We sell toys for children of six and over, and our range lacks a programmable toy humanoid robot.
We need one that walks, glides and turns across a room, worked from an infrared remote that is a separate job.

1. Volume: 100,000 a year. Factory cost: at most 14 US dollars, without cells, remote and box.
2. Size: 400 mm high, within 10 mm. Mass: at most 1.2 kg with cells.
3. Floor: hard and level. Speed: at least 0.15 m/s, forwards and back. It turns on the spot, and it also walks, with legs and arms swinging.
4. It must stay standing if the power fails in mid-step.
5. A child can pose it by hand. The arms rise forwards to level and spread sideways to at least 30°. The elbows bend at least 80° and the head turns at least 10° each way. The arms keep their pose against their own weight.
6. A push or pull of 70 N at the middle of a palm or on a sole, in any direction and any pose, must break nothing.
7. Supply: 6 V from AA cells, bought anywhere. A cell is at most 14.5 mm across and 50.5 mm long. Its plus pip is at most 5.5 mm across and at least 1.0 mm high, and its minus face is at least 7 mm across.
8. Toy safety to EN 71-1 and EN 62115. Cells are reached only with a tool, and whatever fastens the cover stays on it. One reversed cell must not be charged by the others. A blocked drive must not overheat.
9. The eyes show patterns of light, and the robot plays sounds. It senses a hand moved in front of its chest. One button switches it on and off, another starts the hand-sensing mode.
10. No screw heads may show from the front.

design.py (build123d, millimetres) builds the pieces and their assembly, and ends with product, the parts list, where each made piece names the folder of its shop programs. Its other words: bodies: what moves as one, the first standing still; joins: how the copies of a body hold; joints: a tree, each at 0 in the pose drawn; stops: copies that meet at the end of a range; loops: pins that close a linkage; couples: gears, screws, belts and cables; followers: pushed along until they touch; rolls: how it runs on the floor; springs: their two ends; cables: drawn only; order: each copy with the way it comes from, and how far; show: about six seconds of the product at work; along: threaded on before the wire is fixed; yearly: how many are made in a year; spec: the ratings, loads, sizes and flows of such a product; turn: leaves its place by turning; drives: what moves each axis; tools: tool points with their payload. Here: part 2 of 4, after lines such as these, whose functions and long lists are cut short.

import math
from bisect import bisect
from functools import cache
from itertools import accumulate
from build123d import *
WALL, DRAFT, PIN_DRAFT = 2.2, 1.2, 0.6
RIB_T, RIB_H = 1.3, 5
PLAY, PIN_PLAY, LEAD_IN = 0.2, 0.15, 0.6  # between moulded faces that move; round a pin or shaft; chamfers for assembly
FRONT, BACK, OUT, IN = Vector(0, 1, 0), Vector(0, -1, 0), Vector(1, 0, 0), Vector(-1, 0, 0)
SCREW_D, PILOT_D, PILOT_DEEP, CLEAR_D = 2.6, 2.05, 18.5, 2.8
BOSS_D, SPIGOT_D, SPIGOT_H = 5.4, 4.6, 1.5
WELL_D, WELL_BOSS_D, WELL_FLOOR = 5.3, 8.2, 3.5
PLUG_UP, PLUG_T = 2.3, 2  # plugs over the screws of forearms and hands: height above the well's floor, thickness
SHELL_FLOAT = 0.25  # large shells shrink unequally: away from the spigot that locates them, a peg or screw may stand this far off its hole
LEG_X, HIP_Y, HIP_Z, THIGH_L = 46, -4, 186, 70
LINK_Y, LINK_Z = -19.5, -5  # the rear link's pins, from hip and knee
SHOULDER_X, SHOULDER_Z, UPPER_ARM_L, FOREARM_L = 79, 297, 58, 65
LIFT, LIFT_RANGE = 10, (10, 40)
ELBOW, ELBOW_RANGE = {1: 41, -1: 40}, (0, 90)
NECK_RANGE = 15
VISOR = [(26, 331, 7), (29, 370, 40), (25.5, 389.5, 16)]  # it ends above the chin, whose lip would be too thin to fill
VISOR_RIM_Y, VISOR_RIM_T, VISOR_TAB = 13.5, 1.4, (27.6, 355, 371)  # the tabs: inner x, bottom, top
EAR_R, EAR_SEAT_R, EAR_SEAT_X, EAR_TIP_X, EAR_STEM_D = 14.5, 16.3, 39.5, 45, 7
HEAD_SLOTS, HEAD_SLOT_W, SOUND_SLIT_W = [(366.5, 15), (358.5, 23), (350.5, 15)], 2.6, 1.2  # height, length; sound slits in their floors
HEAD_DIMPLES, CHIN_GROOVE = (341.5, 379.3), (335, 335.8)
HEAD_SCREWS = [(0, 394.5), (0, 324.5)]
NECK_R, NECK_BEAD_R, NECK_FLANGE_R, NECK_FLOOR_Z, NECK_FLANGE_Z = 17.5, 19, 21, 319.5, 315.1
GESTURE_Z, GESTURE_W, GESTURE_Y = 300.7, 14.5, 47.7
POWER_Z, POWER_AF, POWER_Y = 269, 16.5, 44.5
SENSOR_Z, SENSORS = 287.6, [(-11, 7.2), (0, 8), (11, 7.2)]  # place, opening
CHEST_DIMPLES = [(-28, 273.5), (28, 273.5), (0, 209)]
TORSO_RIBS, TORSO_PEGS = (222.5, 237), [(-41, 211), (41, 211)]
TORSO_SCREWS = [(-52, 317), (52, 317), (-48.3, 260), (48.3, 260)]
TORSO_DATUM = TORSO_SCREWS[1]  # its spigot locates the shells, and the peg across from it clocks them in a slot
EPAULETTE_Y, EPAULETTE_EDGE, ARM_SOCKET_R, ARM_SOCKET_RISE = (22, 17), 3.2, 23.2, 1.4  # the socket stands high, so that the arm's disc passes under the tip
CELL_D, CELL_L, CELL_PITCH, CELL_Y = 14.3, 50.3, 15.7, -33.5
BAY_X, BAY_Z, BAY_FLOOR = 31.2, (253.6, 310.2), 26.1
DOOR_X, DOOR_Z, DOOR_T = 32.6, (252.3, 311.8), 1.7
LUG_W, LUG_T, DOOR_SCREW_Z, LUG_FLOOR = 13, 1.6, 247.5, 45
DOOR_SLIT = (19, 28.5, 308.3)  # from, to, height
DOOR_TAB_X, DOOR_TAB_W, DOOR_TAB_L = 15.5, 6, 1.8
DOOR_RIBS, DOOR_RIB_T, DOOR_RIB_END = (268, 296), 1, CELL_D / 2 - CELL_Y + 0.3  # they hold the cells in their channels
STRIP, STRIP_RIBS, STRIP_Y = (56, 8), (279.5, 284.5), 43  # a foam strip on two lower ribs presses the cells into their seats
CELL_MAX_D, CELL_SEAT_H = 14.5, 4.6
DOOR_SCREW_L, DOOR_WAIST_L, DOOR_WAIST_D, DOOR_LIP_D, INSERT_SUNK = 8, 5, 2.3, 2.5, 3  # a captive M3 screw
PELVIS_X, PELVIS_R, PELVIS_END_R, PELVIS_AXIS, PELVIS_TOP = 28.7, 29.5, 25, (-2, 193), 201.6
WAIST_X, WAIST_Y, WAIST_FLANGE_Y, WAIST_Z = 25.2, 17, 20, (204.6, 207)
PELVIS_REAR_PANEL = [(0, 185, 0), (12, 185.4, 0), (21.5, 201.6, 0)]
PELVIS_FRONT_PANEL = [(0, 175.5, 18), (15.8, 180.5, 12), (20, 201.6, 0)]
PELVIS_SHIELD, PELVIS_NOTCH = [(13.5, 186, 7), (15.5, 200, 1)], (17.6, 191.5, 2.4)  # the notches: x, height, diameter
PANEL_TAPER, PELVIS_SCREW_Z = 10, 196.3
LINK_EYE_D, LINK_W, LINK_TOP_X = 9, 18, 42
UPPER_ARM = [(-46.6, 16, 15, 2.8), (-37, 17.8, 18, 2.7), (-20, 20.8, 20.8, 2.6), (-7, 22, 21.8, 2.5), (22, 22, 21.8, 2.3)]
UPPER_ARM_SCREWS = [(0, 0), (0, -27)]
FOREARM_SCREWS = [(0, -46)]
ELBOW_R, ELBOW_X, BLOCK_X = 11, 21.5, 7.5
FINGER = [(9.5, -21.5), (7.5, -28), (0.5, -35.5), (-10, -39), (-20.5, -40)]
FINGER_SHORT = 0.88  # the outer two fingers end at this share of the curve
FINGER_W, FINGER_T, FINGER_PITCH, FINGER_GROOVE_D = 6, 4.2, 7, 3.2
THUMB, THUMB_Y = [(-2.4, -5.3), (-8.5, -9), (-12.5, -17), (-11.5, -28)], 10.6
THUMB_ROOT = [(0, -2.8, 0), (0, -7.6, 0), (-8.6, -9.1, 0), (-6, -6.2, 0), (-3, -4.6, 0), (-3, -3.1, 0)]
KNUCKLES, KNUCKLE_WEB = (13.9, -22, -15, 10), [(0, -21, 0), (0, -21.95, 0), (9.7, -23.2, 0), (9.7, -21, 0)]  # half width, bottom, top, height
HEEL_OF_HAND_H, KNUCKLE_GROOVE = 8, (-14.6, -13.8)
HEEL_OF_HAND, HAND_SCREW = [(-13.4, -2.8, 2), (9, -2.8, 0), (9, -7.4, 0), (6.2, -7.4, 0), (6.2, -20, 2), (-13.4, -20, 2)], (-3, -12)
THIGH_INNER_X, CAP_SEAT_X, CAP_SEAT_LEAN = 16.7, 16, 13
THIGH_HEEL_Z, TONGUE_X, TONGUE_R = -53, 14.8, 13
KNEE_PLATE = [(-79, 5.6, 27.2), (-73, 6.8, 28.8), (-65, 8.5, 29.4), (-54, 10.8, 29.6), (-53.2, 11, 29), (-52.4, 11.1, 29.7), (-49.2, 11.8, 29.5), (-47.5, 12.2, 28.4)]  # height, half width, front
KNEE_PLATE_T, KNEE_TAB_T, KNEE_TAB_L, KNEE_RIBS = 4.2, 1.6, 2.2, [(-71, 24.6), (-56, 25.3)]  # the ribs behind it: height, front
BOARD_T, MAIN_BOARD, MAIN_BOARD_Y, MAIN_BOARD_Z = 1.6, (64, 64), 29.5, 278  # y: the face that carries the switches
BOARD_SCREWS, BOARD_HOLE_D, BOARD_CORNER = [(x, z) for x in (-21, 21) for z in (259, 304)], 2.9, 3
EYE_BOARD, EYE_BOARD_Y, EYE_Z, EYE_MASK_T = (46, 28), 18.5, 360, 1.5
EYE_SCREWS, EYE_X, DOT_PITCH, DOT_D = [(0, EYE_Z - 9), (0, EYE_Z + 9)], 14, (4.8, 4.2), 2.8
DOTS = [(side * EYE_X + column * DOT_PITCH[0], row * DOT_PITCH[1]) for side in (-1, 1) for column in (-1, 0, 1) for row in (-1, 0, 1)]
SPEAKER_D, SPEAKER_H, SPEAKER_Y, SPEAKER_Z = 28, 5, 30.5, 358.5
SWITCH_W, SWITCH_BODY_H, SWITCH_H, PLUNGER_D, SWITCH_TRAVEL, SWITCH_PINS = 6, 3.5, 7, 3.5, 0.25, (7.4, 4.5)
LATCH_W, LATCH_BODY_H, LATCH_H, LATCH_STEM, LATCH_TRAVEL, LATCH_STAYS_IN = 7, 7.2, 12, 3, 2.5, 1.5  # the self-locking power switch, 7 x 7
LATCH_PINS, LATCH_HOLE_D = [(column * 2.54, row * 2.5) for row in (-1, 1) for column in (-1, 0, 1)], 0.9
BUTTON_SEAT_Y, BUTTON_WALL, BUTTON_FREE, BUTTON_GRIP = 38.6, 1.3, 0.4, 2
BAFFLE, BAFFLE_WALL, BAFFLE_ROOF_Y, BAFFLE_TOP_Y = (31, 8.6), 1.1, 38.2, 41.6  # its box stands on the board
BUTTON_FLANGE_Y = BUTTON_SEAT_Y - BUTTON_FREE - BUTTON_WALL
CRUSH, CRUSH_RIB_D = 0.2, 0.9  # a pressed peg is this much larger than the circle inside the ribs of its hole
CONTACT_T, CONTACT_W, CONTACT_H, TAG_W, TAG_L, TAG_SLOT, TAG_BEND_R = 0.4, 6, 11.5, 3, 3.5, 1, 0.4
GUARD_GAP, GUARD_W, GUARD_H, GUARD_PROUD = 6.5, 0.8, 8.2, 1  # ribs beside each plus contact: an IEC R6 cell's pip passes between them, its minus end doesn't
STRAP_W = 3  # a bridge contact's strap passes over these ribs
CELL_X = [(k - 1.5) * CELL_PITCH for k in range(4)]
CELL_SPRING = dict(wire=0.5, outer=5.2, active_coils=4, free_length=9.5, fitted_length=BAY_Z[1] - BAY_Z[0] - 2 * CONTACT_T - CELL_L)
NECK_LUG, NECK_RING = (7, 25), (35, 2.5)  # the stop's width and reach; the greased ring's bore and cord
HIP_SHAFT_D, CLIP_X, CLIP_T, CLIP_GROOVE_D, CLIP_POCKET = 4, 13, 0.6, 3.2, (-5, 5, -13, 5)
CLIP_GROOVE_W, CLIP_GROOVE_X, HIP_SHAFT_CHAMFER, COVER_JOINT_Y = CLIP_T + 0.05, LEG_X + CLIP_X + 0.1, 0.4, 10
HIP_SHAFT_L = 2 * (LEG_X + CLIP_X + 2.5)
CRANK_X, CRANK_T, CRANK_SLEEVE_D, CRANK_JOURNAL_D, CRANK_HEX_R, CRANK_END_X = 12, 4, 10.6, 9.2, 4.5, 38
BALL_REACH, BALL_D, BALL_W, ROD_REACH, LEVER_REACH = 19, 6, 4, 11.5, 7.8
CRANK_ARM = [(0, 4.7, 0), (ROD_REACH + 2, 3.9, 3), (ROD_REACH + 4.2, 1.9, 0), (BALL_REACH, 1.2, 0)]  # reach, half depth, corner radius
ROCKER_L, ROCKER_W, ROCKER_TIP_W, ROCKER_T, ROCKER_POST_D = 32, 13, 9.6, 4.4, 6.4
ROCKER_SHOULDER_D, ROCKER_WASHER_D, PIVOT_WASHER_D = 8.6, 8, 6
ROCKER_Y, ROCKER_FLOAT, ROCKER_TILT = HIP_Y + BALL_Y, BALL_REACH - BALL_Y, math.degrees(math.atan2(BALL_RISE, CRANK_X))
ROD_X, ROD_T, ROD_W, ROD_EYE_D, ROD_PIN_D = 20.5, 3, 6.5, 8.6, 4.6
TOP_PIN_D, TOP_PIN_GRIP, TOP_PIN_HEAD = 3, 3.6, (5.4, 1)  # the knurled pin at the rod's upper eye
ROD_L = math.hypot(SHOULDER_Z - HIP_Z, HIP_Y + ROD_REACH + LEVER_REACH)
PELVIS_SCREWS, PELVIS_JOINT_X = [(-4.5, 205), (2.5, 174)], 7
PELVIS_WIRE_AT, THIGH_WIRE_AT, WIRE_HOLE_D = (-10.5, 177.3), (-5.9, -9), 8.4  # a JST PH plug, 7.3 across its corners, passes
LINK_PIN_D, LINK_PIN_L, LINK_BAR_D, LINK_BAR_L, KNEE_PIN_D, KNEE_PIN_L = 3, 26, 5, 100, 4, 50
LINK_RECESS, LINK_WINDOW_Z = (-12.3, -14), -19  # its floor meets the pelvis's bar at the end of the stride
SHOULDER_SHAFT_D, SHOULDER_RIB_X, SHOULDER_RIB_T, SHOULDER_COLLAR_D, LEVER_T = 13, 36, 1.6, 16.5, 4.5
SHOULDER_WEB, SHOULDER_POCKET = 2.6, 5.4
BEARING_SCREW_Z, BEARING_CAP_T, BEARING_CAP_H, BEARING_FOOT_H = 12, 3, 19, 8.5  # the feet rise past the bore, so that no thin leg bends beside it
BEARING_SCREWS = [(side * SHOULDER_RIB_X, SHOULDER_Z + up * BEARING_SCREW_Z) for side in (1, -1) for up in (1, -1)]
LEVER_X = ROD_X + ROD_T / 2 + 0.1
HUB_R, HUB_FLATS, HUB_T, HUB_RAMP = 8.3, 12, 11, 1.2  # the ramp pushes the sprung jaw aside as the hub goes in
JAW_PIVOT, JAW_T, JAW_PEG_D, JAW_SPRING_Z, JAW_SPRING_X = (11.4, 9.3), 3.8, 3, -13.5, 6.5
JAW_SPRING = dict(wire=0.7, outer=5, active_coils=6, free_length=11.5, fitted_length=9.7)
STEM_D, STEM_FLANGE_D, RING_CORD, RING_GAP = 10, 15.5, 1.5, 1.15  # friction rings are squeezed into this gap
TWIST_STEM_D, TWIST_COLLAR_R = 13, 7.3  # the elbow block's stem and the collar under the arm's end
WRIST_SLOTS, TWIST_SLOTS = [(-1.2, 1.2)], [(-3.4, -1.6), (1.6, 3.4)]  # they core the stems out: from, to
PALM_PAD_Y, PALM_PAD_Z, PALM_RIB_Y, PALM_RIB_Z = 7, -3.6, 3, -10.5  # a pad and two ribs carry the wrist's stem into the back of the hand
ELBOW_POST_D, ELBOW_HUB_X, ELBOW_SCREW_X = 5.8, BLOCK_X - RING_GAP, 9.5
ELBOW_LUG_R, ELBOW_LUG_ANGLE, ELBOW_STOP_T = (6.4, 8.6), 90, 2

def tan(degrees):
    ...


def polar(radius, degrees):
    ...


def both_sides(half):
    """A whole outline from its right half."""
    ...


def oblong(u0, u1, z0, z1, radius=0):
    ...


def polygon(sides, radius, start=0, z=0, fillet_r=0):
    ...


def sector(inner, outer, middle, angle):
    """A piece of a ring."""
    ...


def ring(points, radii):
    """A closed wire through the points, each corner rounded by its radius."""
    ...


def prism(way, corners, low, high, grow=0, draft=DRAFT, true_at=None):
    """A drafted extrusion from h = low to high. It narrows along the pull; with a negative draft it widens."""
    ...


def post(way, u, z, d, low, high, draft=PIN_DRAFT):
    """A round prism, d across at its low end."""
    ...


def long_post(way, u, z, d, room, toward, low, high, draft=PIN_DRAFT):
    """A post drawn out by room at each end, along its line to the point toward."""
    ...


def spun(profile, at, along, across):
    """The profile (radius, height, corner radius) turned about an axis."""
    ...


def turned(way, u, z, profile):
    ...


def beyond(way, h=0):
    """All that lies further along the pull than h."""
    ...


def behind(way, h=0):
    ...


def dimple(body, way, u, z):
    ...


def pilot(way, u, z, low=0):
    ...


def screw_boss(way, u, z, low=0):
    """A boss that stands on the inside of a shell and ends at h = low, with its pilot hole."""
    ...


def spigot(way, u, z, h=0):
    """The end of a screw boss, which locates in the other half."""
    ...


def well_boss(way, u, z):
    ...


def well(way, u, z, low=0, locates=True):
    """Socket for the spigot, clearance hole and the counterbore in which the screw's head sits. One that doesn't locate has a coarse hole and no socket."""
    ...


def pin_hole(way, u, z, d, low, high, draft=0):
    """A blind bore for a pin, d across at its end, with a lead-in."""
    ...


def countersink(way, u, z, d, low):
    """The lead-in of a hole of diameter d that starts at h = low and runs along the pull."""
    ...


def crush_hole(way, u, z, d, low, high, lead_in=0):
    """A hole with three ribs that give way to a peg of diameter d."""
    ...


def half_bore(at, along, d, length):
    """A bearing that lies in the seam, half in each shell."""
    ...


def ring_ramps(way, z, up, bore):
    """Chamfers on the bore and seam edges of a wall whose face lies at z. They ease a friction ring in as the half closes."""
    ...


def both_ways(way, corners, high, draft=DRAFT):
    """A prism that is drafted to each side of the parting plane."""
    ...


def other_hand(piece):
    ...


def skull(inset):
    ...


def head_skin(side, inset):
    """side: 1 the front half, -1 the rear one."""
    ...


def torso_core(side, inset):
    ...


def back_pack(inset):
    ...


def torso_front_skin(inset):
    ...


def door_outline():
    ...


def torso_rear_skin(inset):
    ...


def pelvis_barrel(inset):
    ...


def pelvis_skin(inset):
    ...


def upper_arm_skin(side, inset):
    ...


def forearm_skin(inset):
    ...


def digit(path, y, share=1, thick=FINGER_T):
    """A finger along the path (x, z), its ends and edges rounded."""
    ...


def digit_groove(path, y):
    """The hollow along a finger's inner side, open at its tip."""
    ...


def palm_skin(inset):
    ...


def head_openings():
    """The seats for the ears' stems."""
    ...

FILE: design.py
def visor_window(grow=0):
    return prism(FRONT, both_sides(VISOR), 6, 45, grow, DRAFT, 25)


def make_head_front():
    with BuildPart() as shell:
        add(head_skin(1, 0) - behind(FRONT))
        add(head_skin(1, WALL).cut(*(screw_boss(FRONT, *at) for at in HEAD_SCREWS)), mode=Mode.SUBTRACT)
        add([visor_window(0.1), *head_openings()], mode=Mode.SUBTRACT)
        add([spigot(FRONT, *at) for at in HEAD_SCREWS])
    return shell.part


def make_head_rear():
    seat, rim = SPEAKER_D / 2 + 0.1, SPEAKER_Y - 2
    speaker_ring = turned(BACK, 0, SPEAKER_Z, [(seat - 2.5, 45, 0), (seat - 2, SPEAKER_Y, 0), (seat, SPEAKER_Y, 0), (seat + 0.1, rim, 0), (seat + 1.3, rim, 0), (seat + 1.8, 45, 0)])
    with BuildPart() as shell:
        add(head_skin(-1, 0) - behind(BACK))
        add(head_skin(-1, WALL).cut(speaker_ring, *(well_boss(BACK, *at) for at in HEAD_SCREWS)), mode=Mode.SUBTRACT)
        add(prism(BACK, oblong(-NECK_LUG[0] / 2, NECK_LUG[0] / 2, NECK_FLANGE_Z - 1.9, NECK_FLANGE_Z - 0.3), NECK_R, NECK_LUG[1], true_at=NECK_LUG[1] - 3))  # stop lug
        for z, length in HEAD_SLOTS:
            groove = oblong(-length / 2, length / 2, z - HEAD_SLOT_W / 2, z + HEAD_SLOT_W / 2, HEAD_SLOT_W / 2)
            add(prism(BACK, groove, 31, 42, draft=-3, true_at=36) - skull(0.9), mode=Mode.SUBTRACT)
            add(prism(BACK, oblong(2 - length / 2, length / 2 - 2, z - 0.3, z - 0.3 + SOUND_SLIT_W), 32, 42, draft=-PIN_DRAFT), mode=Mode.SUBTRACT)
        add([*(dimple(head_skin(-1, 0), BACK, 0, z) for z in HEAD_DIMPLES), *head_openings(), *(well(BACK, *at) for at in HEAD_SCREWS)], mode=Mode.SUBTRACT)
    return shell.part


def make_visor():
    """Its rim fits the window in the head, and a tab at each side lies behind the wall."""
    x0, z0, z1 = VISOR_TAB
    with BuildPart() as visor:
        add(skull(0) & visor_window())
        add(prism(FRONT, oblong(-40, 40, *CHIN_GROOVE), VISOR_RIM_Y + 2, 40, draft=-PIN_DRAFT, true_at=25) - skull(0.4), mode=Mode.SUBTRACT)
        add([skull(WALL + 0.1) & prism(FRONT, oblong(side * x0, side * 40, z0, z1), VISOR_RIM_Y - 1, 40) for side in (1, -1)])
        add(behind(FRONT, VISOR_RIM_Y), mode=Mode.SUBTRACT)
        add((skull(WALL - 0.2) & visor_window(-VISOR_RIM_T)).cut(*(screw_boss(FRONT, *at, EYE_BOARD_Y + EYE_MASK_T) for at in EYE_SCREWS)), mode=Mode.SUBTRACT)
    return visor.part


def make_ear():
    top, stem = EAR_TIP_X - EAR_SEAT_X, EAR_STEM_D / 2
    with BuildPart() as ear:
        add(turned(OUT, 0, 0, [(0, top, 0), (6, top - 0.3, 25), (10.6, top - 1.6, 0.5), (11, top - 2.4, 0), (11.9, top - 2.4, 0), (12.3, top - 2, 0.4), (EAR_R - 0.3, top - 3, 1), (EAR_R, -0.8, 0),
                               (EAR_R - 1.5, -0.7, 0), (EAR_R - 1.9, 1.2, 0), (10, 1.6, 0), (stem + 0.1, top - 2, 0), (stem, 0, 0), (stem, -3, 0), (stem - 0.4, -3.6, 0), (stem - 1.5, -3.6, 0), (stem - 1.7, top - 1.8, 0), (0, top - 1.8, 0)]))
    return ear.part


def make_eye_mask():
    with BuildPart() as mask:
        with BuildSketch(Plane.XZ):
            RectangleRounded(*EYE_BOARD, BOARD_CORNER)
            with Locations(*DOTS):
                Circle(DOT_D / 2, mode=Mode.SUBTRACT)
            with Locations(*[(x, z - EYE_Z) for x, z in EYE_SCREWS]):
                Circle(BOARD_HOLE_D / 2, mode=Mode.SUBTRACT)
        extrude(amount=-EYE_MASK_T)
    return mask.part


def make_eye_board():
    with BuildPart() as board:
        with BuildSketch():
            RectangleRounded(*EYE_BOARD, BOARD_CORNER)
            with Locations(*[(x, z - EYE_Z) for x, z in EYE_SCREWS]):
                Circle(BOARD_HOLE_D / 2, mode=Mode.SUBTRACT)
        extrude(amount=BOARD_T)
    return board.part


# ---- Torso ----


def torso_openings(way):
    """The pelvis's waist, the neck and the shoulder bearings."""
    slot, neck_d = oblong(-WAIST_X - 0.15, WAIST_X + 0.15, 195, 206), 2 * (NECK_R + PLAY)
    waist = [prism(way, slot, -1, WAIST_Y + 0.1, draft=PIN_DRAFT, true_at=WAIST_Y), prism(way, slot, -1, 1.5, LEAD_IN + 0.2, 30, 0)]
    neck = [half_bore((0, 0, NECK_FLOOR_Z - 3), (0, 0, 1), neck_d, 5), *ring_ramps(way, NECK_FLOOR_Z - WALL, -1, neck_d)]
    return [*waist, *neck, *(half_bore(out * (SHOULDER_RIB_X - 2) + Vector(0, 0, SHOULDER_Z), out, SHOULDER_SHAFT_D + 2 * PLAY, 26) for out in (OUT, IN))]


def shoulder_ribs():
    """The front halves of the cranks' inner bearings, each between the bosses for its cap."""
    z0, z1 = SHOULDER_Z - BEARING_SCREW_Z + 2, SHOULDER_Z + BEARING_SCREW_Z - 2
    return [prism(FRONT, oblong(x - SHOULDER_RIB_T / 2, x + SHOULDER_RIB_T / 2, z0, z1), -3, 60, draft=-PIN_DRAFT, true_at=0) for x in (-SHOULDER_RIB_X, SHOULDER_RIB_X)]


def make_bearing_cap():
    """It holds an arm in the front shell before the back goes on."""
    ends, face = [(0, up * BEARING_SCREW_Z) for up in (1, -1)], SHOULDER_RIB_T / 2
    with BuildPart() as cap:
        add(prism(BACK, oblong(face - BEARING_CAP_T, face, -BEARING_SCREW_Z, BEARING_SCREW_Z), 0, BEARING_FOOT_H))
        add(prism(BACK, oblong(face - BEARING_CAP_T, face, WELL_D / 2 - BEARING_SCREW_Z, BEARING_SCREW_Z - WELL_D / 2), 0, BEARING_CAP_H))
        add([post(BACK, *at, SPIGOT_D + 2.1, 0, BEARING_FOOT_H, DRAFT) for at in ends])
        add([half_bore((-5, 0, 0), OUT, SHOULDER_SHAFT_D + 2 * PLAY, 10), *(post(BACK, *at, SPIGOT_D + 0.1, -1, SPIGOT_H, 0) for at in ends),
             *(post(BACK, *at, CLEAR_D, 0, BEARING_FOOT_H + 1, -PIN_DRAFT) for at in ends)], mode=Mode.SUBTRACT)
    return cap.part


def torso_ribs(side):
    """Low ribs round the inside of the belly and the back."""
    way, depth = FRONT * side, WALL + RIB_H
    room = torso_core(side, depth) if side > 0 else torso_core(side, depth).fuse(back_pack(depth))
    return [prism(way, oblong(-60, 60, z - RIB_T / 2, z + RIB_T / 2), 3, 60, draft=-PIN_DRAFT, true_at=17) - room for z in TORSO_RIBS]


def button_outlines():
    return oblong(-GESTURE_W / 2, GESTURE_W / 2, -GESTURE_W / 2, GESTURE_W / 2, 1.5), polygon(6, POWER_AF / math.sqrt(3), fillet_r=1)


def make_torso_front():
    gesture, power = ([(x, z + at, r) for x, z, r in outline] for outline, at in zip(button_outlines(), (GESTURE_Z, POWER_Z)))
    seats = [prism(FRONT, outline, BUTTON_SEAT_Y, 50, 1.5, -DRAFT) for outline in (gesture, power)]
    bosses = [*(screw_boss(FRONT, *at) for at in TORSO_SCREWS + TORSO_PEGS + BEARING_SCREWS), *(screw_boss(FRONT, *at, MAIN_BOARD_Y) for at in BOARD_SCREWS)]
    with BuildPart() as shell:
        add(torso_front_skin(0) - behind(FRONT))
        add(torso_front_skin(WALL).cut(*bosses, *seats, *shoulder_ribs(), *torso_ribs(1)), mode=Mode.SUBTRACT)
        add([prism(FRONT, outline, 37, 52, PLAY, PIN_DRAFT, 44) for outline in (gesture, power)], mode=Mode.SUBTRACT)
        add([post(FRONT, x, SENSOR_Z, d, 36, 52, 0) for x, d in SENSORS], mode=Mode.SUBTRACT)
        add([*torso_openings(FRONT), *(dimple(torso_core(1, 0), FRONT, *at) for at in CHEST_DIMPLES)], mode=Mode.SUBTRACT)
        add([countersink(FRONT, *at, PILOT_D, 0) for at in TORSO_SCREWS if at != TORSO_DATUM], mode=Mode.SUBTRACT)
        add([spigot(FRONT, *at) for at in (TORSO_DATUM, *TORSO_PEGS, *BEARING_SCREWS)])
    return shell.part


def door_tab_slots():
    return [prism(BACK, oblong(x - DOOR_TAB_W / 2, x + DOOR_TAB_W / 2, BAY_Z[1] - 0.2, DOOR_Z[1] + DOOR_TAB_L + 1), 20, 50, PLAY, PIN_DRAFT, 40) & back_pack(1.3) for x in (-DOOR_TAB_X, DOOR_TAB_X)]


def polarity_guards():
    """They hold a reversed cell off its plus contact, so that the other three cannot charge it."""
    plus_ends = [(x, BAY_Z[1 - k % 2]) for k, x in enumerate(CELL_X)]
    ribs = [oblong(x + side * GUARD_GAP / 2, x + side * (GUARD_GAP / 2 + GUARD_W), z - GUARD_PROUD, z + GUARD_PROUD) for x, z in plus_ends for side in (1, -1)]
    return [prism(BACK, rib, BAY_FLOOR - 1, BAY_FLOOR + GUARD_H, draft=PIN_DRAFT, true_at=-CELL_Y) for rib in ribs]


def cell_seats():
    """Ribs with V-shaped notches, which centre thin cells too."""
    flat = CELL_MAX_D / math.sqrt(2) + CELL_Y + BAY_FLOOR - 0.5  # half a notch's width, 0.5 under the bay's floor
    return [prism(BACK, oblong(-BAY_X - 1, BAY_X + 1, z - RIB_T / 2, z + RIB_T / 2), BAY_FLOOR - 1, BAY_FLOOR + CELL_SEAT_H, draft=PIN_DRAFT).cut(
        *(prism(BACK, oblong(x - flat, x + flat, z - 2, z + 2), BAY_FLOOR - 0.5, BAY_FLOOR + 6, draft=-45) for x in CELL_X)) for z in DOOR_RIBS]


def make_torso_rear():
    stop_x = polar(NECK_LUG[1], NECK_RANGE)[1] + polar(NECK_LUG[0] / 2, NECK_RANGE)[0] + 0.1
    neck_stops = [prism(BACK, oblong(side * stop_x, side * (stop_x + 1.6), BAY_Z[1] + 1, NECK_FLOOR_Z), NECK_FLANGE_R + 1, 50, draft=-PIN_DRAFT) for side in (1, -1)]
    insert = LUG_FLOOR - INSERT_SUNK
    nut_boss = prism(BACK, oblong(-3.8, 3.8, DOOR_SCREW_Z - 3.8, BAY_Z[0] - 1, 2), insert - 7, 55, draft=-PIN_DRAFT)
    bore = SPIGOT_D + 0.14
    bores = long_post(BACK, *TORSO_PEGS[0], bore, SHELL_FLOAT, TORSO_DATUM, -2, 22), post(BACK, *TORSO_PEGS[1], bore + 2 * SHELL_FLOAT, -2, 22)
    sockets = [post(BACK, *at, SPIGOT_D + 2.6 + 2 * SHELL_FLOAT, -1, 60, -PIN_DRAFT) - hole for at, hole in zip(TORSO_PEGS, bores)]
    with BuildPart() as shell:
        add(torso_rear_skin(0) - behind(BACK))
        add(torso_rear_skin(WALL).cut(nut_boss, *sockets, *neck_stops, *torso_ribs(-1), *(well_boss(BACK, *at) for at in TORSO_SCREWS)), mode=Mode.SUBTRACT)
        add([prism(BACK, oblong(x - 0.55, x + 0.55, BAY_Z[0] + 2, BAY_Z[1] - 2), BAY_FLOOR - 1, -CELL_Y + 2, draft=PIN_DRAFT, true_at=-CELL_Y) for x in (-CELL_PITCH, 0, CELL_PITCH)])  # cell channels
        add([*polarity_guards(), *cell_seats()])
        add([prism(BACK, oblong(x - TAG_W / 2 - PLAY, x + TAG_W / 2 + PLAY, z, z + up * TAG_SLOT), BAY_FLOOR - WALL - 1, BAY_FLOOR, draft=0)
             for x in CELL_X for z, up in zip(BAY_Z, (1, -1))], mode=Mode.SUBTRACT)  # slots for the contacts' tags
        add([post(BACK, 0, DOOR_SCREW_Z, 4, insert - 5.5, insert, 0), post(BACK, 0, DOOR_SCREW_Z, 4.6, insert, LUG_FLOOR + 1, -DRAFT)], mode=Mode.SUBTRACT)
        add([dimple(back_pack(0), BACK, 0, 228), *door_tab_slots()], mode=Mode.SUBTRACT)
        add([*torso_openings(BACK), *(well(BACK, *at, locates=at == TORSO_DATUM) for at in TORSO_SCREWS)], mode=Mode.SUBTRACT)
    return shell.part


def door_tabs():
    return [prism(BACK, oblong(x - DOOR_TAB_W / 2, x + DOOR_TAB_W / 2, BAY_Z[1] + 0.2, DOOR_Z[1] + DOOR_TAB_L), 30, 50, draft=0) for x in (-DOOR_TAB_X, DOOR_TAB_X)]


def door_blank():
    return prism(BACK, door_outline(), 36, 60, 0, -DRAFT, 46)


def make_battery_door():
    """The screw is driven once through the lip in its lug. Then its waist turns free there, and its thread keeps it on the door."""
    (x0, x1, z), reach, rib = DOOR_SLIT, BAY_X - 2.5, DOOR_RIB_T / 2
    ribs = [(oblong(-reach, reach, at - rib, at + rib), end) for row, end in ((DOOR_RIBS, DOOR_RIB_END), (STRIP_RIBS, STRIP_Y)) for at in row]
    ribs += [(oblong(x - rib, x + rib, *DOOR_RIBS), STRIP_Y) for x in (-CELL_PITCH, CELL_PITCH)]
    with BuildPart() as door:
        add(back_pack(0) & door_blank())
        add(back_pack(DOOR_T) - post(BACK, 0, DOOR_SCREW_Z, LUG_W - 4, LUG_FLOOR, 60, -PIN_DRAFT), mode=Mode.SUBTRACT)
        add([(back_pack(1.4) & tab) - back_pack(2.9) for tab in door_tabs()])
        add([prism(BACK, outline, end, 60, draft=-PIN_DRAFT) & back_pack(1) for outline, end in ribs])
        add([post(BACK, 0, DOOR_SCREW_Z, DOOR_LIP_D, 40, 60, 0), post(BACK, 0, DOOR_SCREW_Z, 6.1, LUG_FLOOR + LUG_T, 60, -DRAFT)], mode=Mode.SUBTRACT)
        add(prism(BACK, oblong(x0, x1, z - 0.6, z + 0.6), 38, 56, draft=-PIN_DRAFT, true_at=45), mode=Mode.SUBTRACT)
    return door.part


def make_foam_strip():
    """As the cells press it; it is 4 mm thick when free."""
    (length, width), middle = STRIP, sum(STRIP_RIBS) / 2
    with BuildPart() as strip:
        add(prism(BACK, oblong(-length / 2, length / 2, middle - width / 2, middle + width / 2), CELL_D / 2 - CELL_Y, STRIP_Y, draft=0))
    return strip.part


def button(outline, top, ears, stem_h, socket):
    """A hollow cap with a flange behind the chest and a socket for the switch's stem."""
    end, flange = MAIN_BOARD_Y + stem_h, BUTTON_FLANGE_Y
    with BuildPart() as cap:
        add(prism(FRONT, outline, flange, top, 0, PIN_DRAFT, 44))
        fillet(cap.faces().sort_by(Axis.Y)[-1].edges(), 0.6)
        add(prism(FRONT, ears, flange, flange + BUTTON_WALL, draft=0))
        add(prism(FRONT, outline, flange - 1, top - BUTTON_WALL, -BUTTON_WALL, PIN_DRAFT, 44), mode=Mode.SUBTRACT)
        add(post(FRONT, 0, 0, PLUNGER_D + 2.8, end - BUTTON_GRIP, top - 0.5, -PIN_DRAFT))
        add([socket(end - BUTTON_GRIP - 0.5, end), post(FRONT, 0, 0, 2.2, end - 1, top - BUTTON_WALL)], mode=Mode.SUBTRACT)
    return cap.part


def make_gesture_button():
    def socket(low, high):
        return crush_hole(FRONT, 0, 0, PLUNGER_D, low, high, 2)

    return button(button_outlines()[0], GESTURE_Y, oblong(-GESTURE_W / 2 - 1.6, GESTURE_W / 2 + 1.6, -4, 4, 1), SWITCH_H, socket)


def make_power_button():
    def socket(low, high):
        ribs = [post(BACK, u, z, CRUSH_RIB_D, -high, -low, 2) for u, z, _ in polygon(4, (LATCH_STEM - CRUSH + CRUSH_RIB_D) / 2)]
        return prism(FRONT, polygon(4, (LATCH_STEM + PLAY) / math.sqrt(2), 45), low, high, draft=0).cut(*ribs)

    return button(button_outlines()[1], POWER_Y, oblong(-3.5, 3.5, -POWER_AF / 2 - 1.6, POWER_AF / 2 + 1.6, 1), LATCH_H, socket)


def baffle_chambers():
    """One for each emitter and one for the receiver, open toward the board."""
    x, z, part = BAFFLE[0] / 2 - BAFFLE_WALL, BAFFLE[1] / 2 - BAFFLE_WALL, SENSORS[-1][0] / 2
    ends = ((-x, -part - BAFFLE_WALL / 2), (BAFFLE_WALL / 2 - part, part - BAFFLE_WALL / 2), (part + BAFFLE_WALL / 2, x))
    return [prism(FRONT, oblong(*end, -z, z, 0.5), MAIN_BOARD_Y - 1, BAFFLE_ROOF_Y, draft=PIN_DRAFT, true_at=MAIN_BOARD_Y) for end in ends]


def make_sensor_baffle():
    """Black walls run from the board to the chest, so that only light from outside reaches the receiver."""
    (wide, high), roof, top = BAFFLE, BAFFLE_ROOF_Y, BAFFLE_TOP_Y
    with BuildPart() as baffle:
        add(prism(FRONT, oblong(-wide / 2, wide / 2, -high / 2, high / 2, 1.5), MAIN_BOARD_Y, roof + BAFFLE_WALL, draft=PIN_DRAFT))
        add([turned(FRONT, x, 0, [(0, roof, 0), (d / 2 - 0.04, roof, 0), (d / 2 - 0.07, top - 0.3, 0), (d / 2 - 0.25, top, 0), (0, top, 0)]) for x, d in SENSORS])
        add([*baffle_chambers(), *(post(FRONT, x, 0, d - 1.85, roof - 0.5, top + 1) for x, d in SENSORS)], mode=Mode.SUBTRACT)
    return baffle.part


def switch_places():
    """On the main board, whose y is the robot's z and whose x is the robot's -x."""
    return [(0, z - MAIN_BOARD_Z) for z in (POWER_Z, GESTURE_Z)]

def make_main_board():
    with BuildPart() as board:
        with BuildSketch():
            RectangleRounded(*MAIN_BOARD, BOARD_CORNER)
            with Locations(*[(x, z - MAIN_BOARD_Z) for x, z in BOARD_SCREWS]):
                Circle(BOARD_HOLE_D / 2, mode=Mode.SUBTRACT)
            with Locations(switch_places()[0]), Locations(*LATCH_PINS):
                Circle(LATCH_HOLE_D / 2, mode=Mode.SUBTRACT)
        extrude(amount=BOARD_T)
    return board.part


def tag_places(cells):
    return [(k - (cells - 1) / 2) * CELL_PITCH for k in range(cells)]


def contact_outline(cells):
    """The flat of a contact: a plate behind each of that many cells, a tag under each, and a strap between two."""
    reach, end = (cells - 1) * CELL_PITCH / 2 + CONTACT_W / 2, -WALL - TAG_L - math.pi / 2 * (TAG_BEND_R + CONTACT_T / 2)
    tags = [corner for x in tag_places(cells) for corner in ((x - TAG_W / 2, 0, 0.2), (x - TAG_W / 2, end, 0.8), (x + TAG_W / 2, end, 0.8), (x + TAG_W / 2, 0, 0.2))]
    notch = both_sides([(CONTACT_W - reach, 0, 0.5), (CONTACT_W - reach, CONTACT_H - STRAP_W, 0.5)]) if cells > 1 else []
    return [(-reach, 0, 0.5), *tags[:4], *notch, *tags[4:], (reach, 0, 0.5), (reach, CONTACT_H, 2), (-reach, CONTACT_H, 2)]


def flat_contact(cells):
    corners = contact_outline(cells)
    with BuildPart() as plate:
        extrude(Face(ring([Vector(x, y) for x, y, _ in corners], [c[2] for c in corners])), CONTACT_T, dir=(0, 0, 1))
    return plate.part


def contact(cells):
    """Its tags pass through the bay's floor and are bent over behind it."""
    root, inner, outer = 0.25 - WALL, TAG_BEND_R, TAG_BEND_R + CONTACT_T
    heel, toe = root - outer, outer + TAG_L + 0.25
    side = [(root + 1.2, 0, 0), (heel, 0, outer), (heel, toe, 0), (heel + CONTACT_T, toe, 0), (heel + CONTACT_T, CONTACT_T, inner), (root + 1.2, CONTACT_T, 0)]
    with BuildPart() as plate:
        add(flat_contact(cells) - behind(FRONT, root + 1))
        add([prism(OUT, side, x - TAG_W / 2, x + TAG_W / 2, draft=0) for x in tag_places(cells)])
    return plate.part


def make_bridge_contact():
    return contact(2)


def make_end_contact():
    return contact(1)


def coil(wire, outer, fitted_length, **_):
    with BuildPart() as spring:
        with BuildSketch():
            Circle(outer / 2)
            Circle(outer / 2 - wire, mode=Mode.SUBTRACT)
        extrude(amount=fitted_length)
    return spring.part


def make_cell_spring():
    return coil(**CELL_SPRING)


# ---- Pelvis and walking linkage ----


def pelvis_windows(grow=0):
    """The rear and the front cover's seats, which narrow inward."""
    return [prism(way, both_sides(panel), 14, 40, grow, -PANEL_TAPER, 29) & both_ways(OUT, oblong(-50, 50, 100, PELVIS_TOP + grow), 40, PIN_DRAFT)
            for way, panel in ((BACK, [*PELVIS_REAR_PANEL[:2], (24.5, 207, 0)]), (FRONT, [*PELVIS_FRONT_PANEL[:2], (21.2, 207, 0)]))]


def pelvis_half(screwed):
    link, stub_end = (HIP_Y + LINK_Y, HIP_Z + LINK_Z), LINK_TOP_X - LINK_W / 2 - PLAY
    bosses = [well_boss(OUT, *at) if screwed else screw_boss(OUT, *at, PELVIS_JOINT_X) for at in PELVIS_SCREWS]
    seat_x = PELVIS_X - WALL
    bar_seat = post(OUT, *link, LINK_BAR_D + 0.2, seat_x, stub_end) if screwed else crush_hole(OUT, *link, LINK_BAR_D, seat_x, stub_end)
    with BuildPart() as half:
        add(pelvis_skin(0) - behind(OUT))
        add(pelvis_skin(WALL).cut(*bosses), mode=Mode.SUBTRACT)
        add(bosses[0].cut(behind(OUT), beyond(OUT, WAIST_X)))  # it stands out above the waist
        add(pelvis_windows(0.05), mode=Mode.SUBTRACT)
        add([post(OUT, HIP_Y, HIP_Z, CRANK_JOURNAL_D + PLAY, 24, 32, 0), post(OUT, *PELVIS_WIRE_AT, WIRE_HOLE_D, 24, 32, 0)], mode=Mode.SUBTRACT)
        add([post(OUT, *link, LINK_BAR_D + 0.8, -1, seat_x), bar_seat, countersink(IN, *link, LINK_BAR_D, -stub_end)], mode=Mode.SUBTRACT)
        if screwed:
            add([post(IN, *at, WELL_BOSS_D + 0.06, 0, PELVIS_JOINT_X) for at in PELVIS_SCREWS])
            add([well(OUT, *at, -PELVIS_JOINT_X) for at in PELVIS_SCREWS], mode=Mode.SUBTRACT)
        else:
            add([spigot(OUT, *at, PELVIS_JOINT_X) for at in PELVIS_SCREWS])
    return half.part


def make_pelvis_right():
    return pelvis_half(False)


def make_pelvis_left():
    return other_hand(pelvis_half(True))


def make_pelvis_rear_cover():
    with BuildPart() as cover:
        add(pelvis_barrel(0) & pelvis_windows(-0.05)[0])
        add(pelvis_barrel(WALL), mode=Mode.SUBTRACT)
        add(post(BACK, 0, PELVIS_SCREW_Z, WELL_BOSS_D - 0.6, -COVER_JOINT_Y, PELVIS_R - PELVIS_AXIS[0] - 1.3, -PIN_DRAFT))
        add(well(BACK, 0, PELVIS_SCREW_Z, -COVER_JOINT_Y), mode=Mode.SUBTRACT)
    return cover.part


def make_pelvis_front_cover():
    low, shoulder = ROCKER_Y - ROCKER_T / 2 - 0.1, ROCKER_Y + ROCKER_T / 2 + ROCKER_FLOAT + 0.1
    pivot = post(FRONT, 0, HIP_Z, ROCKER_POST_D - 0.05, low, 40, -PIN_DRAFT).fuse(post(FRONT, 0, HIP_Z, ROCKER_SHOULDER_D, shoulder, 40, -PIN_DRAFT)) - pilot(FRONT, 0, HIP_Z, low)
    inside = [pivot, screw_boss(FRONT, 0, PELVIS_SCREW_Z, COVER_JOINT_Y), prism(FRONT, oblong(-1, 1, HIP_Z + 2.5, PELVIS_SCREW_Z - 2), shoulder + 0.3, 40, draft=-PIN_DRAFT)]
    x, z, d = PELVIS_NOTCH
    with BuildPart() as cover:
        add(pelvis_barrel(-0.8) & pelvis_windows(-0.05)[1])
        add(pelvis_barrel(-2) & prism(FRONT, both_sides(PELVIS_SHIELD), 21, 34, draft=12, true_at=27))
        add(pelvis_barrel(WALL - 0.5), mode=Mode.SUBTRACT)
        add([part & pelvis_barrel(0.5) for part in inside])
        add([post(FRONT, side * x, z, d, 15, 30, PIN_DRAFT) for side in (1, -1)], mode=Mode.SUBTRACT)
        add(spigot(FRONT, 0, PELVIS_SCREW_Z, COVER_JOINT_Y))
    return cover.part


def make_rocker():
    end, slot, root = ROCKER_L / 2, (BALL_D + PIN_PLAY) / 2, CRANK_X - 2.5
    with BuildPart() as rocker:
        with BuildSketch(Plane.XZ):
            half = [(root, -ROCKER_W / 2), (end, -ROCKER_TIP_W / 2), (end, ROCKER_TIP_W / 2), (root, ROCKER_W / 2)]
            Polygon(*half, *((-x, -z) for x, z in half), align=None)
            Circle((ROCKER_POST_D + PLAY) / 2, mode=Mode.SUBTRACT)
            with Locations((end, 0), (-end, 0)):
                SlotOverall(2 * (end - CRANK_X + slot + 0.8), 2 * slot, mode=Mode.SUBTRACT)
        extrude(amount=ROCKER_T / 2, both=True)
    return rocker.part


def make_hip_crank():
    low, high, wall = CRANK_X - CRANK_T / 2, CRANK_X + CRANK_T / 2, PELVIS_X - WALL - 0.15
    rod_low, rod_high = ROD_X - ROD_T / 2 - 0.1, ROD_X + ROD_T / 2 + 0.1
    with BuildPart() as crank:
        add(turned(OUT, 0, 0, [(0, 0.1, 0), (CRANK_SLEEVE_D / 2 - 0.8, 0.1, 0), (CRANK_SLEEVE_D / 2 + 0.1, CRANK_X, 0), (CRANK_SLEEVE_D / 2 - 0.1, wall, 0), (CRANK_JOURNAL_D / 2, wall, 0),
                               (CRANK_JOURNAL_D / 2, LEG_X - THIGH_INNER_X - 0.05, 0), (0, LEG_X - THIGH_INNER_X - 0.05, 0)]))
        add(prism(OUT, polygon(6, CRANK_HEX_R), wall, CRANK_END_X, draft=PIN_DRAFT, true_at=LEG_X - THIGH_INNER_X) & prism(OUT, polygon(6, CRANK_HEX_R), wall - 1, CRANK_END_X, -LEAD_IN, 30, CRANK_END_X))
        add(Pos(CRANK_X, 0, 0) * both_ways(OUT, [*((y, -z, r) for y, z, r in CRANK_ARM), *CRANK_ARM[::-1]], CRANK_T / 2))
        add(Solid.make_sphere(BALL_D / 2, Plane((CRANK_X, BALL_REACH, 0), z_dir=OUT)).cut(behind(OUT, CRANK_X - BALL_W / 2), beyond(OUT, CRANK_X + BALL_W / 2)))  # the ball, flat at its sides
        add([post(OUT, ROD_REACH, 0, ROD_PIN_D + 2, high, rod_low), post(OUT, ROD_REACH, 0, ROD_PIN_D, rod_low, rod_high, 0)])
        add(post(OUT, ROD_REACH, 0, PILOT_D, low - 1, rod_high, 0), mode=Mode.SUBTRACT)
        add([post(OUT, 0, 0, HIP_SHAFT_D + PIN_PLAY, CRANK_X, CRANK_END_X + 1, -PIN_DRAFT), post(IN, 0, 0, HIP_SHAFT_D + PIN_PLAY, -CRANK_X, 1, -PIN_DRAFT)], mode=Mode.SUBTRACT)
    return crank.part


def make_hip_shaft():
    with BuildPart() as shaft:
        Cylinder(HIP_SHAFT_D / 2, HIP_SHAFT_L)
        chamfer(shaft.edges().filter_by(GeomType.CIRCLE), HIP_SHAFT_CHAMFER)
        with BuildSketch(Plane.XZ):
            with Locations(*[(HIP_SHAFT_D / 2, side * (CLIP_GROOVE_X + CLIP_GROOVE_W / 2)) for side in (1, -1)]):
                Rectangle(HIP_SHAFT_D - CLIP_GROOVE_D, CLIP_GROOVE_W)
        revolve(axis=Axis.Z, mode=Mode.SUBTRACT)
    return shaft.part


def make_push_rod():
    with BuildPart() as rod:
        with BuildSketch(Plane.YZ):
            Rectangle(ROD_W, ROD_L, align=(Align.CENTER, Align.MIN))
            with Locations((0, 0), (0, ROD_L)):
                Circle(ROD_EYE_D / 2)
            Circle((ROD_PIN_D + PLAY) / 2, mode=Mode.SUBTRACT)
            with Locations((0, ROD_L)):
                Circle((TOP_PIN_D + PLAY) / 2, mode=Mode.SUBTRACT)
        extrude(amount=ROD_T / 2, both=True)
    return rod.part


def rod_pin_profile():
    """Radius and height, from the face under its head."""
    pin, end, (head_d, head_h) = TOP_PIN_D / 2, -ROD_T - PLAY - TOP_PIN_GRIP, TOP_PIN_HEAD
    return [(0, end), (pin - 0.4, end), (pin, end + 0.4), (pin, 0), (head_d / 2, 0), (head_d / 2, head_h - 0.3), (head_d / 2 - 0.3, head_h), (0, head_h)]


def make_rod_pin():
    with BuildPart() as pin:
        with BuildSketch(Plane.XZ):
            Polygon(*rod_pin_profile(), align=None)
        revolve(axis=Axis.Z)
    return pin.part


# ---- Arms ----


def make_shoulder_lever():
    """It turns on the crank's nose and drives it through a friction ring, which slips at 0.2 N m. The push rod's pin is pressed to the floor of its hole."""
    hub, end = STEM_FLANGE_D / 2 - 0.4, -LEVER_REACH - 3.6
    with BuildPart() as lever:
        add(prism(OUT, [(hub, -hub, hub), (hub, hub, hub), (-5, hub, 4), (end, 2.6, 2.5), (end, -2.6, 2.5), (-5, -hub, 4)], LEVER_X, LEVER_X + LEVER_T))
        add([pin_hole(OUT, -LEVER_REACH, 0, TOP_PIN_D - 0.06, LEVER_X, LEVER_X + TOP_PIN_GRIP), post(OUT, 0, 0, ROD_PIN_D + PLAY, 10, 35, 0)], mode=Mode.SUBTRACT)
    return lever.part


def crank_pilot():
    return post(OUT, 0, 0, PILOT_D + 0.02, LEVER_X - SHOULDER_X - 1, LEVER_X - SHOULDER_X + 8.7)


def make_shoulder_crank():
    """A shaft that runs in the torso, with the twelve-sided hub on which the arm lifts. Its flanges lie above and below, where a forced lift bends it."""
    shaft, collar, pocket, nose = SHOULDER_SHAFT_D / 2, SHOULDER_COLLAR_D / 2, SHOULDER_POCKET / 2, LEVER_X - SHOULDER_X
    step, face, flats = nose + LEVER_T + 0.3, nose + LEVER_T + RING_GAP, polygon(HUB_FLATS, HUB_R, LIFT + 180 / HUB_FLATS)
    inner, outer = SHOULDER_RIB_X + SHOULDER_RIB_T / 2 + 0.25 - SHOULDER_X, -ARM_SOCKET_R - WALL - 0.3
    clutch = [(0, nose, 0), (ROD_PIN_D / 2, nose, 0), (ROD_PIN_D / 2, step, 0), (STEM_D / 2, step + 0.1, 0), (STEM_D / 2, face - 0.05, 0), (collar, face + 0.05, 0), (collar, face + 2.4, 0),
              (STEM_D / 2, face + 2.5, 0), (STEM_D / 2, face + 4.2, 0), (shaft, face + 5.7, 0)]
    collars = [(shaft, inner, 0), (collar - LEAD_IN, inner + 0.05, 0), (collar, inner + LEAD_IN, 0), (collar, inner + 1.9, 0), (shaft, inner + 2, 0),
               (shaft, outer - 2, 0), (collar, outer - 1.9, 0), (collar, outer - LEAD_IN, 0), (collar - LEAD_IN, outer - 0.05, 0), (shaft, outer, 0)]
    with BuildPart() as crank:
        add(spun([*clutch, *collars, (shaft, -11, 0), (HUB_T / 2 - 0.1, -5.5, 0), (0, -5.5, 0)], (0, 0, 0), OUT, (0, 0, 1)))
        add([prism(way, flats, 0, HUB_T / 2, draft=PIN_DRAFT) & prism(way, flats, -1, HUB_T / 2, -HUB_RAMP, 25, HUB_T / 2) for way in (FRONT, BACK)])
        add([prism(way, oblong(x0, x1, -pocket, pocket, 1), SHOULDER_WEB / 2, 10, draft=-DRAFT) for way in (FRONT, BACK)
             for x0, x1 in ((face + 4.1, inner - 1.2), (inner + 2.2, outer - 2.2), (outer + 1.2, -8.4))], mode=Mode.SUBTRACT)  # beside each collar the journal stays round
        add([crank_pilot(), *(cut for way in (FRONT, BACK) for cut in (post(way, 0, 0, WELL_BOSS_D + PLAY, 0, 8, -PIN_DRAFT), countersink(way, 0, 0, WELL_BOSS_D + PLAY, -HUB_T / 2)))], mode=Mode.SUBTRACT)
    return crank.part


def upper_arm_openings(way):
    """The slot in which the crank swings, whose ends stop the lift, and the bearing of the elbow block."""
    def edge(lift, side, reach):
        (x, z), (dx, dz) = polar(reach, 180 - lift), polar(SHOULDER_SHAFT_D / 2 + 0.05, 180 - lift + side * 90)
        return x + dx, z + dz, 0

    low, high = LIFT_RANGE
    slot = [edge(low, 1, 12), edge(low, 1, 30), (*polar(34, 180 - (low + high) / 2), 0), edge(high, -1, 30), edge(high, -1, 12)]
    return [prism(way, slot, -1, SHOULDER_SHAFT_D / 2 + PLAY, true_at=0), half_bore((0, 0, -UPPER_ARM_L + 9), (0, 0, 1), TWIST_STEM_D + PLAY, 14),
            *ring_ramps(way, UPPER_ARM[0][0] + WALL, 1, TWIST_STEM_D + PLAY)]


@cache
def upper_arm_half(side):
    way, spring_end, cup = FRONT * side, JAW_SPRING_X + JAW_SPRING["fitted_length"], JAW_SPRING["outer"] / 2 + PLAY
    ribs = [prism(way, oblong(-30, 30, -UPPER_ARM_L + 19.6, -UPPER_ARM_L + 19.6 + RIB_T), -3, 30, draft=-PIN_DRAFT),
            prism(way, oblong(spring_end, 30, JAW_SPRING_Z - RIB_T / 2, JAW_SPRING_Z + RIB_T / 2), -3, 30, draft=-PIN_DRAFT, true_at=0),
            prism(way, oblong(spring_end - 1.5, spring_end + RIB_T, JAW_SPRING_Z - cup - RIB_T, JAW_SPRING_Z + cup + RIB_T), -3, 30, draft=-PIN_DRAFT, true_at=0),
            post(way, *JAW_PIVOT, JAW_PEG_D + 1.4, JAW_T / 2 + 0.1, 30, -PIN_DRAFT)]
    lift_boss = well_boss(way, 0, 0) - pilot(way, 0, 0)
    bosses = [lift_boss, screw_boss(way, *UPPER_ARM_SCREWS[1])] if side > 0 else [well_boss(way, *at) for at in UPPER_ARM_SCREWS]
    with BuildPart() as half:
        add(upper_arm_skin(side, 0) - behind(way))
        add(upper_arm_skin(side, WALL).cut(*ribs, *bosses), mode=Mode.SUBTRACT)
        add([*upper_arm_openings(way), half_bore((spring_end, 0, JAW_SPRING_Z), IN, 2 * cup, 2)], mode=Mode.SUBTRACT)  # and the spring's cup
        if side > 0:
            add([post(way, *JAW_PIVOT, JAW_PEG_D - 0.04, -JAW_T / 2, JAW_T / 2 + 0.1, -PIN_DRAFT), *(spigot(way, *at) for at in UPPER_ARM_SCREWS)])
        else:
            add([well(way, *at) for at in UPPER_ARM_SCREWS], mode=Mode.SUBTRACT)
    return half.part


def make_right_arm_front():
    return upper_arm_half(1)


def make_right_arm_rear():
    return upper_arm_half(-1)


def make_left_arm_front():
    return other_hand(upper_arm_half(1))


def make_left_arm_rear():
    return other_hand(upper_arm_half(-1))


def make_shoulder_jaw():
    """A spring presses it on a flat of the crank's hub: the lifted arm stays, and slips if it is forced."""
    face, (x, z), seat = HUB_R * math.cos(math.pi / HUB_FLATS), JAW_PIVOT, JAW_SPRING_X
    outline = [(x + 3.1, z + 3.1, 3), (face, z + 3.1, 3), (face, -6, 1), (seat - 3.4, -10.5, 1), (seat - 3.4, JAW_SPRING_Z - 3.2, 1), (seat, JAW_SPRING_Z - 3.2, 0.5), (seat, JAW_SPRING_Z + 3, 0),
               (face + 3.5, -7, 2), (face + 3.5, z - 6, 2), (x + 3.1, z - 2, 2)]
    with BuildPart() as jaw:
        add(both_ways(FRONT, outline, JAW_T / 2, PIN_DRAFT))
        add(half_bore((seat - 1, 0, JAW_SPRING_Z), OUT, JAW_SPRING["outer"] - 2 * JAW_SPRING["wire"] - 0.3, 3.5))
        add(post(FRONT, x, z, JAW_PEG_D + PIN_PLAY, -3, 3, 0), mode=Mode.SUBTRACT)
    return jaw.part


def make_jaw_spring():
    return coil(**JAW_SPRING)


def stem(d, slots, low, wall_top, top):
    """The pin and flange on which a block or hand turns; a friction ring lies between the flange and the wall at wall_top."""
    pin, flange, under = d / 2, (d + STEM_FLANGE_D - STEM_D) / 2, wall_top + RING_GAP
    with BuildPart() as body:
        add(spun([(0, low, 0), (pin, low + 0.1, 0), (pin, under, 0), (flange, under + 0.1, 0), (flange, under + 1.7, 0), (pin, under + 1.9, 0), (pin, top - 0.6, 0), (pin - 0.4, top - 0.2, 0), (0, top, 0)],
                 (0, 0, 0), (0, 0, 1), FRONT))
        add([prism(way, oblong(*slot, low + 1.8, top - 1.6, 0.8), 1, flange + 1, draft=-DRAFT) for slot in slots for way in (OUT, IN)], mode=Mode.SUBTRACT)
    return body.part


def make_elbow_block():
    arm_end, hub, rim = UPPER_ARM_L + UPPER_ARM[0][0], ELBOW_POST_D / 2 + 2.3, ELBOW_R - 2
    clear = ELBOW_LUG_ANGLE / 2 + math.degrees(math.asin((ELBOW_STOP_T / 2 + 0.08) / ELBOW_LUG_R[0]))
    with BuildPart() as block:
        add([turned(way, 0, 0, [(0, 0, 0), (ELBOW_R, 0, 0), (ELBOW_R - 0.1, BLOCK_X, 0), (hub + 1, BLOCK_X, 0), (hub + 1, ELBOW_HUB_X, 0), (0, ELBOW_HUB_X, 0)]) for way in (OUT, IN)])
        add(spun([(0, rim, 0), (TWIST_COLLAR_R, rim + 0.1, 0), (TWIST_COLLAR_R, arm_end - 0.15, 0), (0, arm_end, 0)], (0, 0, 0), (0, 0, 1), FRONT))
        add(stem(TWIST_STEM_D, TWIST_SLOTS, rim + 0.5, arm_end + WALL, 22))
        for way in (OUT, IN):
            stops = [Rot(angle, 0, 0) * prism(way, oblong(-ELBOW_STOP_T / 2, ELBOW_STOP_T / 2, -12, -3), 0.5, 9, draft=PIN_DRAFT, true_at=2) for angle in (ELBOW_RANGE[0] - clear, ELBOW_RANGE[1] + clear)]
            add(turned(way, 0, 0, [(hub + 0.1, 1.1, 0), (rim - 0.1, 1.1, 0), (rim, 8, 0), (hub, 8, 0)]).cut(*stops), mode=Mode.SUBTRACT)
            add(post(way, 0, 0, ELBOW_POST_D + 0.4, 0, 8, -PIN_DRAFT), mode=Mode.SUBTRACT)
    return block.part


def forearm_openings():
    return [post(OUT, 0, 0, 2 * (ELBOW_R + 0.5), -1, BLOCK_X + PLAY, DRAFT), half_bore((0, 0, -FOREARM_L - 1), (0, 0, 1), STEM_D + PLAY, 4), *ring_ramps(OUT, WALL - FOREARM_L, 1, STEM_D + PLAY)]


def elbow_lug():
    """It runs in the block's groove and meets its end walls. Ribs tie it and the pivot to the barrel."""
    (inner, outer), root, wall, reach = ELBOW_LUG_R, BLOCK_X + 0.4, ELBOW_X - WALL + 0.1, ELBOW_R - 1.5
    ribs = oblong(-reach, reach, -RIB_T / 2, RIB_T / 2), oblong(-RIB_T / 2, RIB_T / 2, -inner - 0.5, reach)
    return [prism(OUT, sector(inner, outer, -90, ELBOW_LUG_ANGLE), 2, root + 0.1, draft=-PIN_DRAFT), prism(OUT, sector(inner - 0.2, reach, -90, ELBOW_LUG_ANGLE + 4), root, wall, draft=-PIN_DRAFT),
            *(prism(OUT, rib, root + 0.5, wall, draft=-PIN_DRAFT) for rib in ribs)]


def make_forearm_outer():
    inner_wall = ELBOW_X - WALL + 0.5
    with BuildPart() as half:
        add(forearm_skin(0) - behind(OUT))
        add(forearm_skin(WALL).cut(*(screw_boss(OUT, *at) for at in FOREARM_SCREWS)), mode=Mode.SUBTRACT)
        add(forearm_openings(), mode=Mode.SUBTRACT)
        add([post(OUT, 0, 0, ELBOW_POST_D, 0, ELBOW_HUB_X + 1, -PIN_DRAFT), post(OUT, 0, 0, ELBOW_POST_D + 2, ELBOW_HUB_X + 0.03, inner_wall, -PIN_DRAFT)])  # the pivot
        add(elbow_lug())
        add(pilot(OUT, 0, 0), mode=Mode.SUBTRACT)
        add([spigot(OUT, *at) for at in FOREARM_SCREWS])
    return half.part


def make_forearm_inner():
    with BuildPart() as half:
        add(forearm_skin(0) - behind(OUT))
        add(forearm_skin(WALL).cut(*(well_boss(OUT, *at) for at in FOREARM_SCREWS)), mode=Mode.SUBTRACT)
        add(forearm_openings(), mode=Mode.SUBTRACT)
        add([post(OUT, 0, 0, WELL_BOSS_D + 1.2, BLOCK_X, ELBOW_X - 1, -PIN_DRAFT), post(OUT, 0, 0, ELBOW_POST_D, 0, BLOCK_X, -PIN_DRAFT)])  # the pivot
        add(elbow_lug())
        add(post(IN, 0, 0, CLEAR_D, -ELBOW_SCREW_X, 1, -PIN_DRAFT), mode=Mode.SUBTRACT)
        add([post(OUT, 0, 0, WELL_D, ELBOW_SCREW_X, ELBOW_X + 1, -PIN_DRAFT), *(well(OUT, *at) for at in FOREARM_SCREWS)], mode=Mode.SUBTRACT)
    return half.part


@cache
def make_right_hand():
    wide, bottom, top, high = KNUCKLES
    outlines = [oblong(-PALM_PAD_Y, PALM_PAD_Y, PALM_PAD_Z, 0), *(oblong(y - RIB_T / 2, y + RIB_T / 2, PALM_RIB_Z, -1) for y in (-PALM_RIB_Y, PALM_RIB_Y))]
    ribs = [prism(OUT, outline, -1, 20, draft=-PIN_DRAFT, true_at=0) for outline in outlines]
    with BuildPart() as hand:
        add(palm_skin(0) - behind(OUT))
        add(prism(OUT, oblong(-20, 20, *KNUCKLE_GROOVE), 1, 20, draft=-PIN_DRAFT) - palm_skin(0.5), mode=Mode.SUBTRACT)
        add([prism(OUT, oblong(-wide, wide, bottom, top, 0.5), 0, high), prism(FRONT, KNUCKLE_WEB, 0.6 - wide, wide - 0.6, draft=0)])
        add([digit(FINGER, k * FINGER_PITCH, FINGER_SHORT if abs(k) > 1 else 1) for k in (-1.5, -0.5, 0.5, 1.5)])
        add([digit_groove(FINGER, k * FINGER_PITCH) for k in (-1.5, -0.5, 0.5, 1.5)], mode=Mode.SUBTRACT)
        add(palm_skin(WALL).cut(screw_boss(OUT, *HAND_SCREW), *ribs), mode=Mode.SUBTRACT)
        add(stem(STEM_D, WRIST_SLOTS, -WALL + 0.2, WALL, 7.5))
        add(spigot(OUT, *HAND_SCREW))
    return hand.part


def make_left_hand():
    return other_hand(make_right_hand())


@cache
def make_right_thumb():
    with BuildPart() as thumb:
        add(prism(IN, HEEL_OF_HAND, 0, HEEL_OF_HAND_H, draft=8))
        add([prism(FRONT, THUMB_ROOT, THUMB_Y - FINGER_PITCH / 2, THUMB_Y + FINGER_W / 2 - 0.2, draft=0), digit(THUMB, THUMB_Y)])
        add(prism(IN, oblong(-11.4, 4.4, -18, -4.8, 1), -1, HEEL_OF_HAND_H - 1.6, draft=8, true_at=0) - post(IN, *HAND_SCREW, WELL_BOSS_D - 0.6, -2, 9, -PIN_DRAFT), mode=Mode.SUBTRACT)
        add(well(IN, *HAND_SCREW), mode=Mode.SUBTRACT)
    return thumb.part


def make_left_thumb():
    return other_hand(make_right_thumb())


def make_screw_plug():
    """It has the taper of the wells, so that one size fits forearms and hands."""
    low, high = (WELL_D / 2 + h * tan(PIN_DRAFT) + 0.02 for h in (PLUG_UP, PLUG_UP + PLUG_T))
    with BuildPart() as plug:
        add(Solid.make_cone(low, high, PLUG_T))
    return plug.part


# ---- Legs ----


def knee_plate_window():
    (z0, w0, _), (z1, w1, _) = KNEE_PLATE[0], KNEE_PLATE[-1]
    return prism(FRONT, both_sides([(0, z0 - 0.1, 0), (w0, z0, 0), (w1, z1 - 0.15, 0), (0, z1 + 0.1, 0)]), 20, 35, draft=0)


def knee_plate_ribs(way):
    """They back the knee plate near both its ends."""
    return [prism(way, oblong(front - 3.5, front, z - RIB_T / 2, z + RIB_T / 2), -3, 22, draft=-PIN_DRAFT, true_at=4) for z, front in KNEE_RIBS]


def thigh_openings(side):
    """For the rear link at hip and knee, the motor's wires and the knee plate."""
    way, knee = OUT * side, -THIGH_L
    link_side = LINK_W / 2 + PLAY + side * (LINK_TOP_X - LEG_X)
    return [prism(way, oblong(-40, LINK_RECESS[0], LINK_WINDOW_Z, 20 if side > 0 else LINK_RECESS[1] + 2), -1, link_side, draft=PIN_DRAFT, true_at=link_side),
            prism(way, oblong(-21.5, -3.5, THIGH_HEEL_Z - 4, THIGH_HEEL_Z + 3.9, 1), -1, LINK_W / 2 + 1.1), prism(way, oblong(0, 10, knee - 20, knee - 7, 1), -1, 4), knee_plate_window().cut(*knee_plate_ribs(way))]
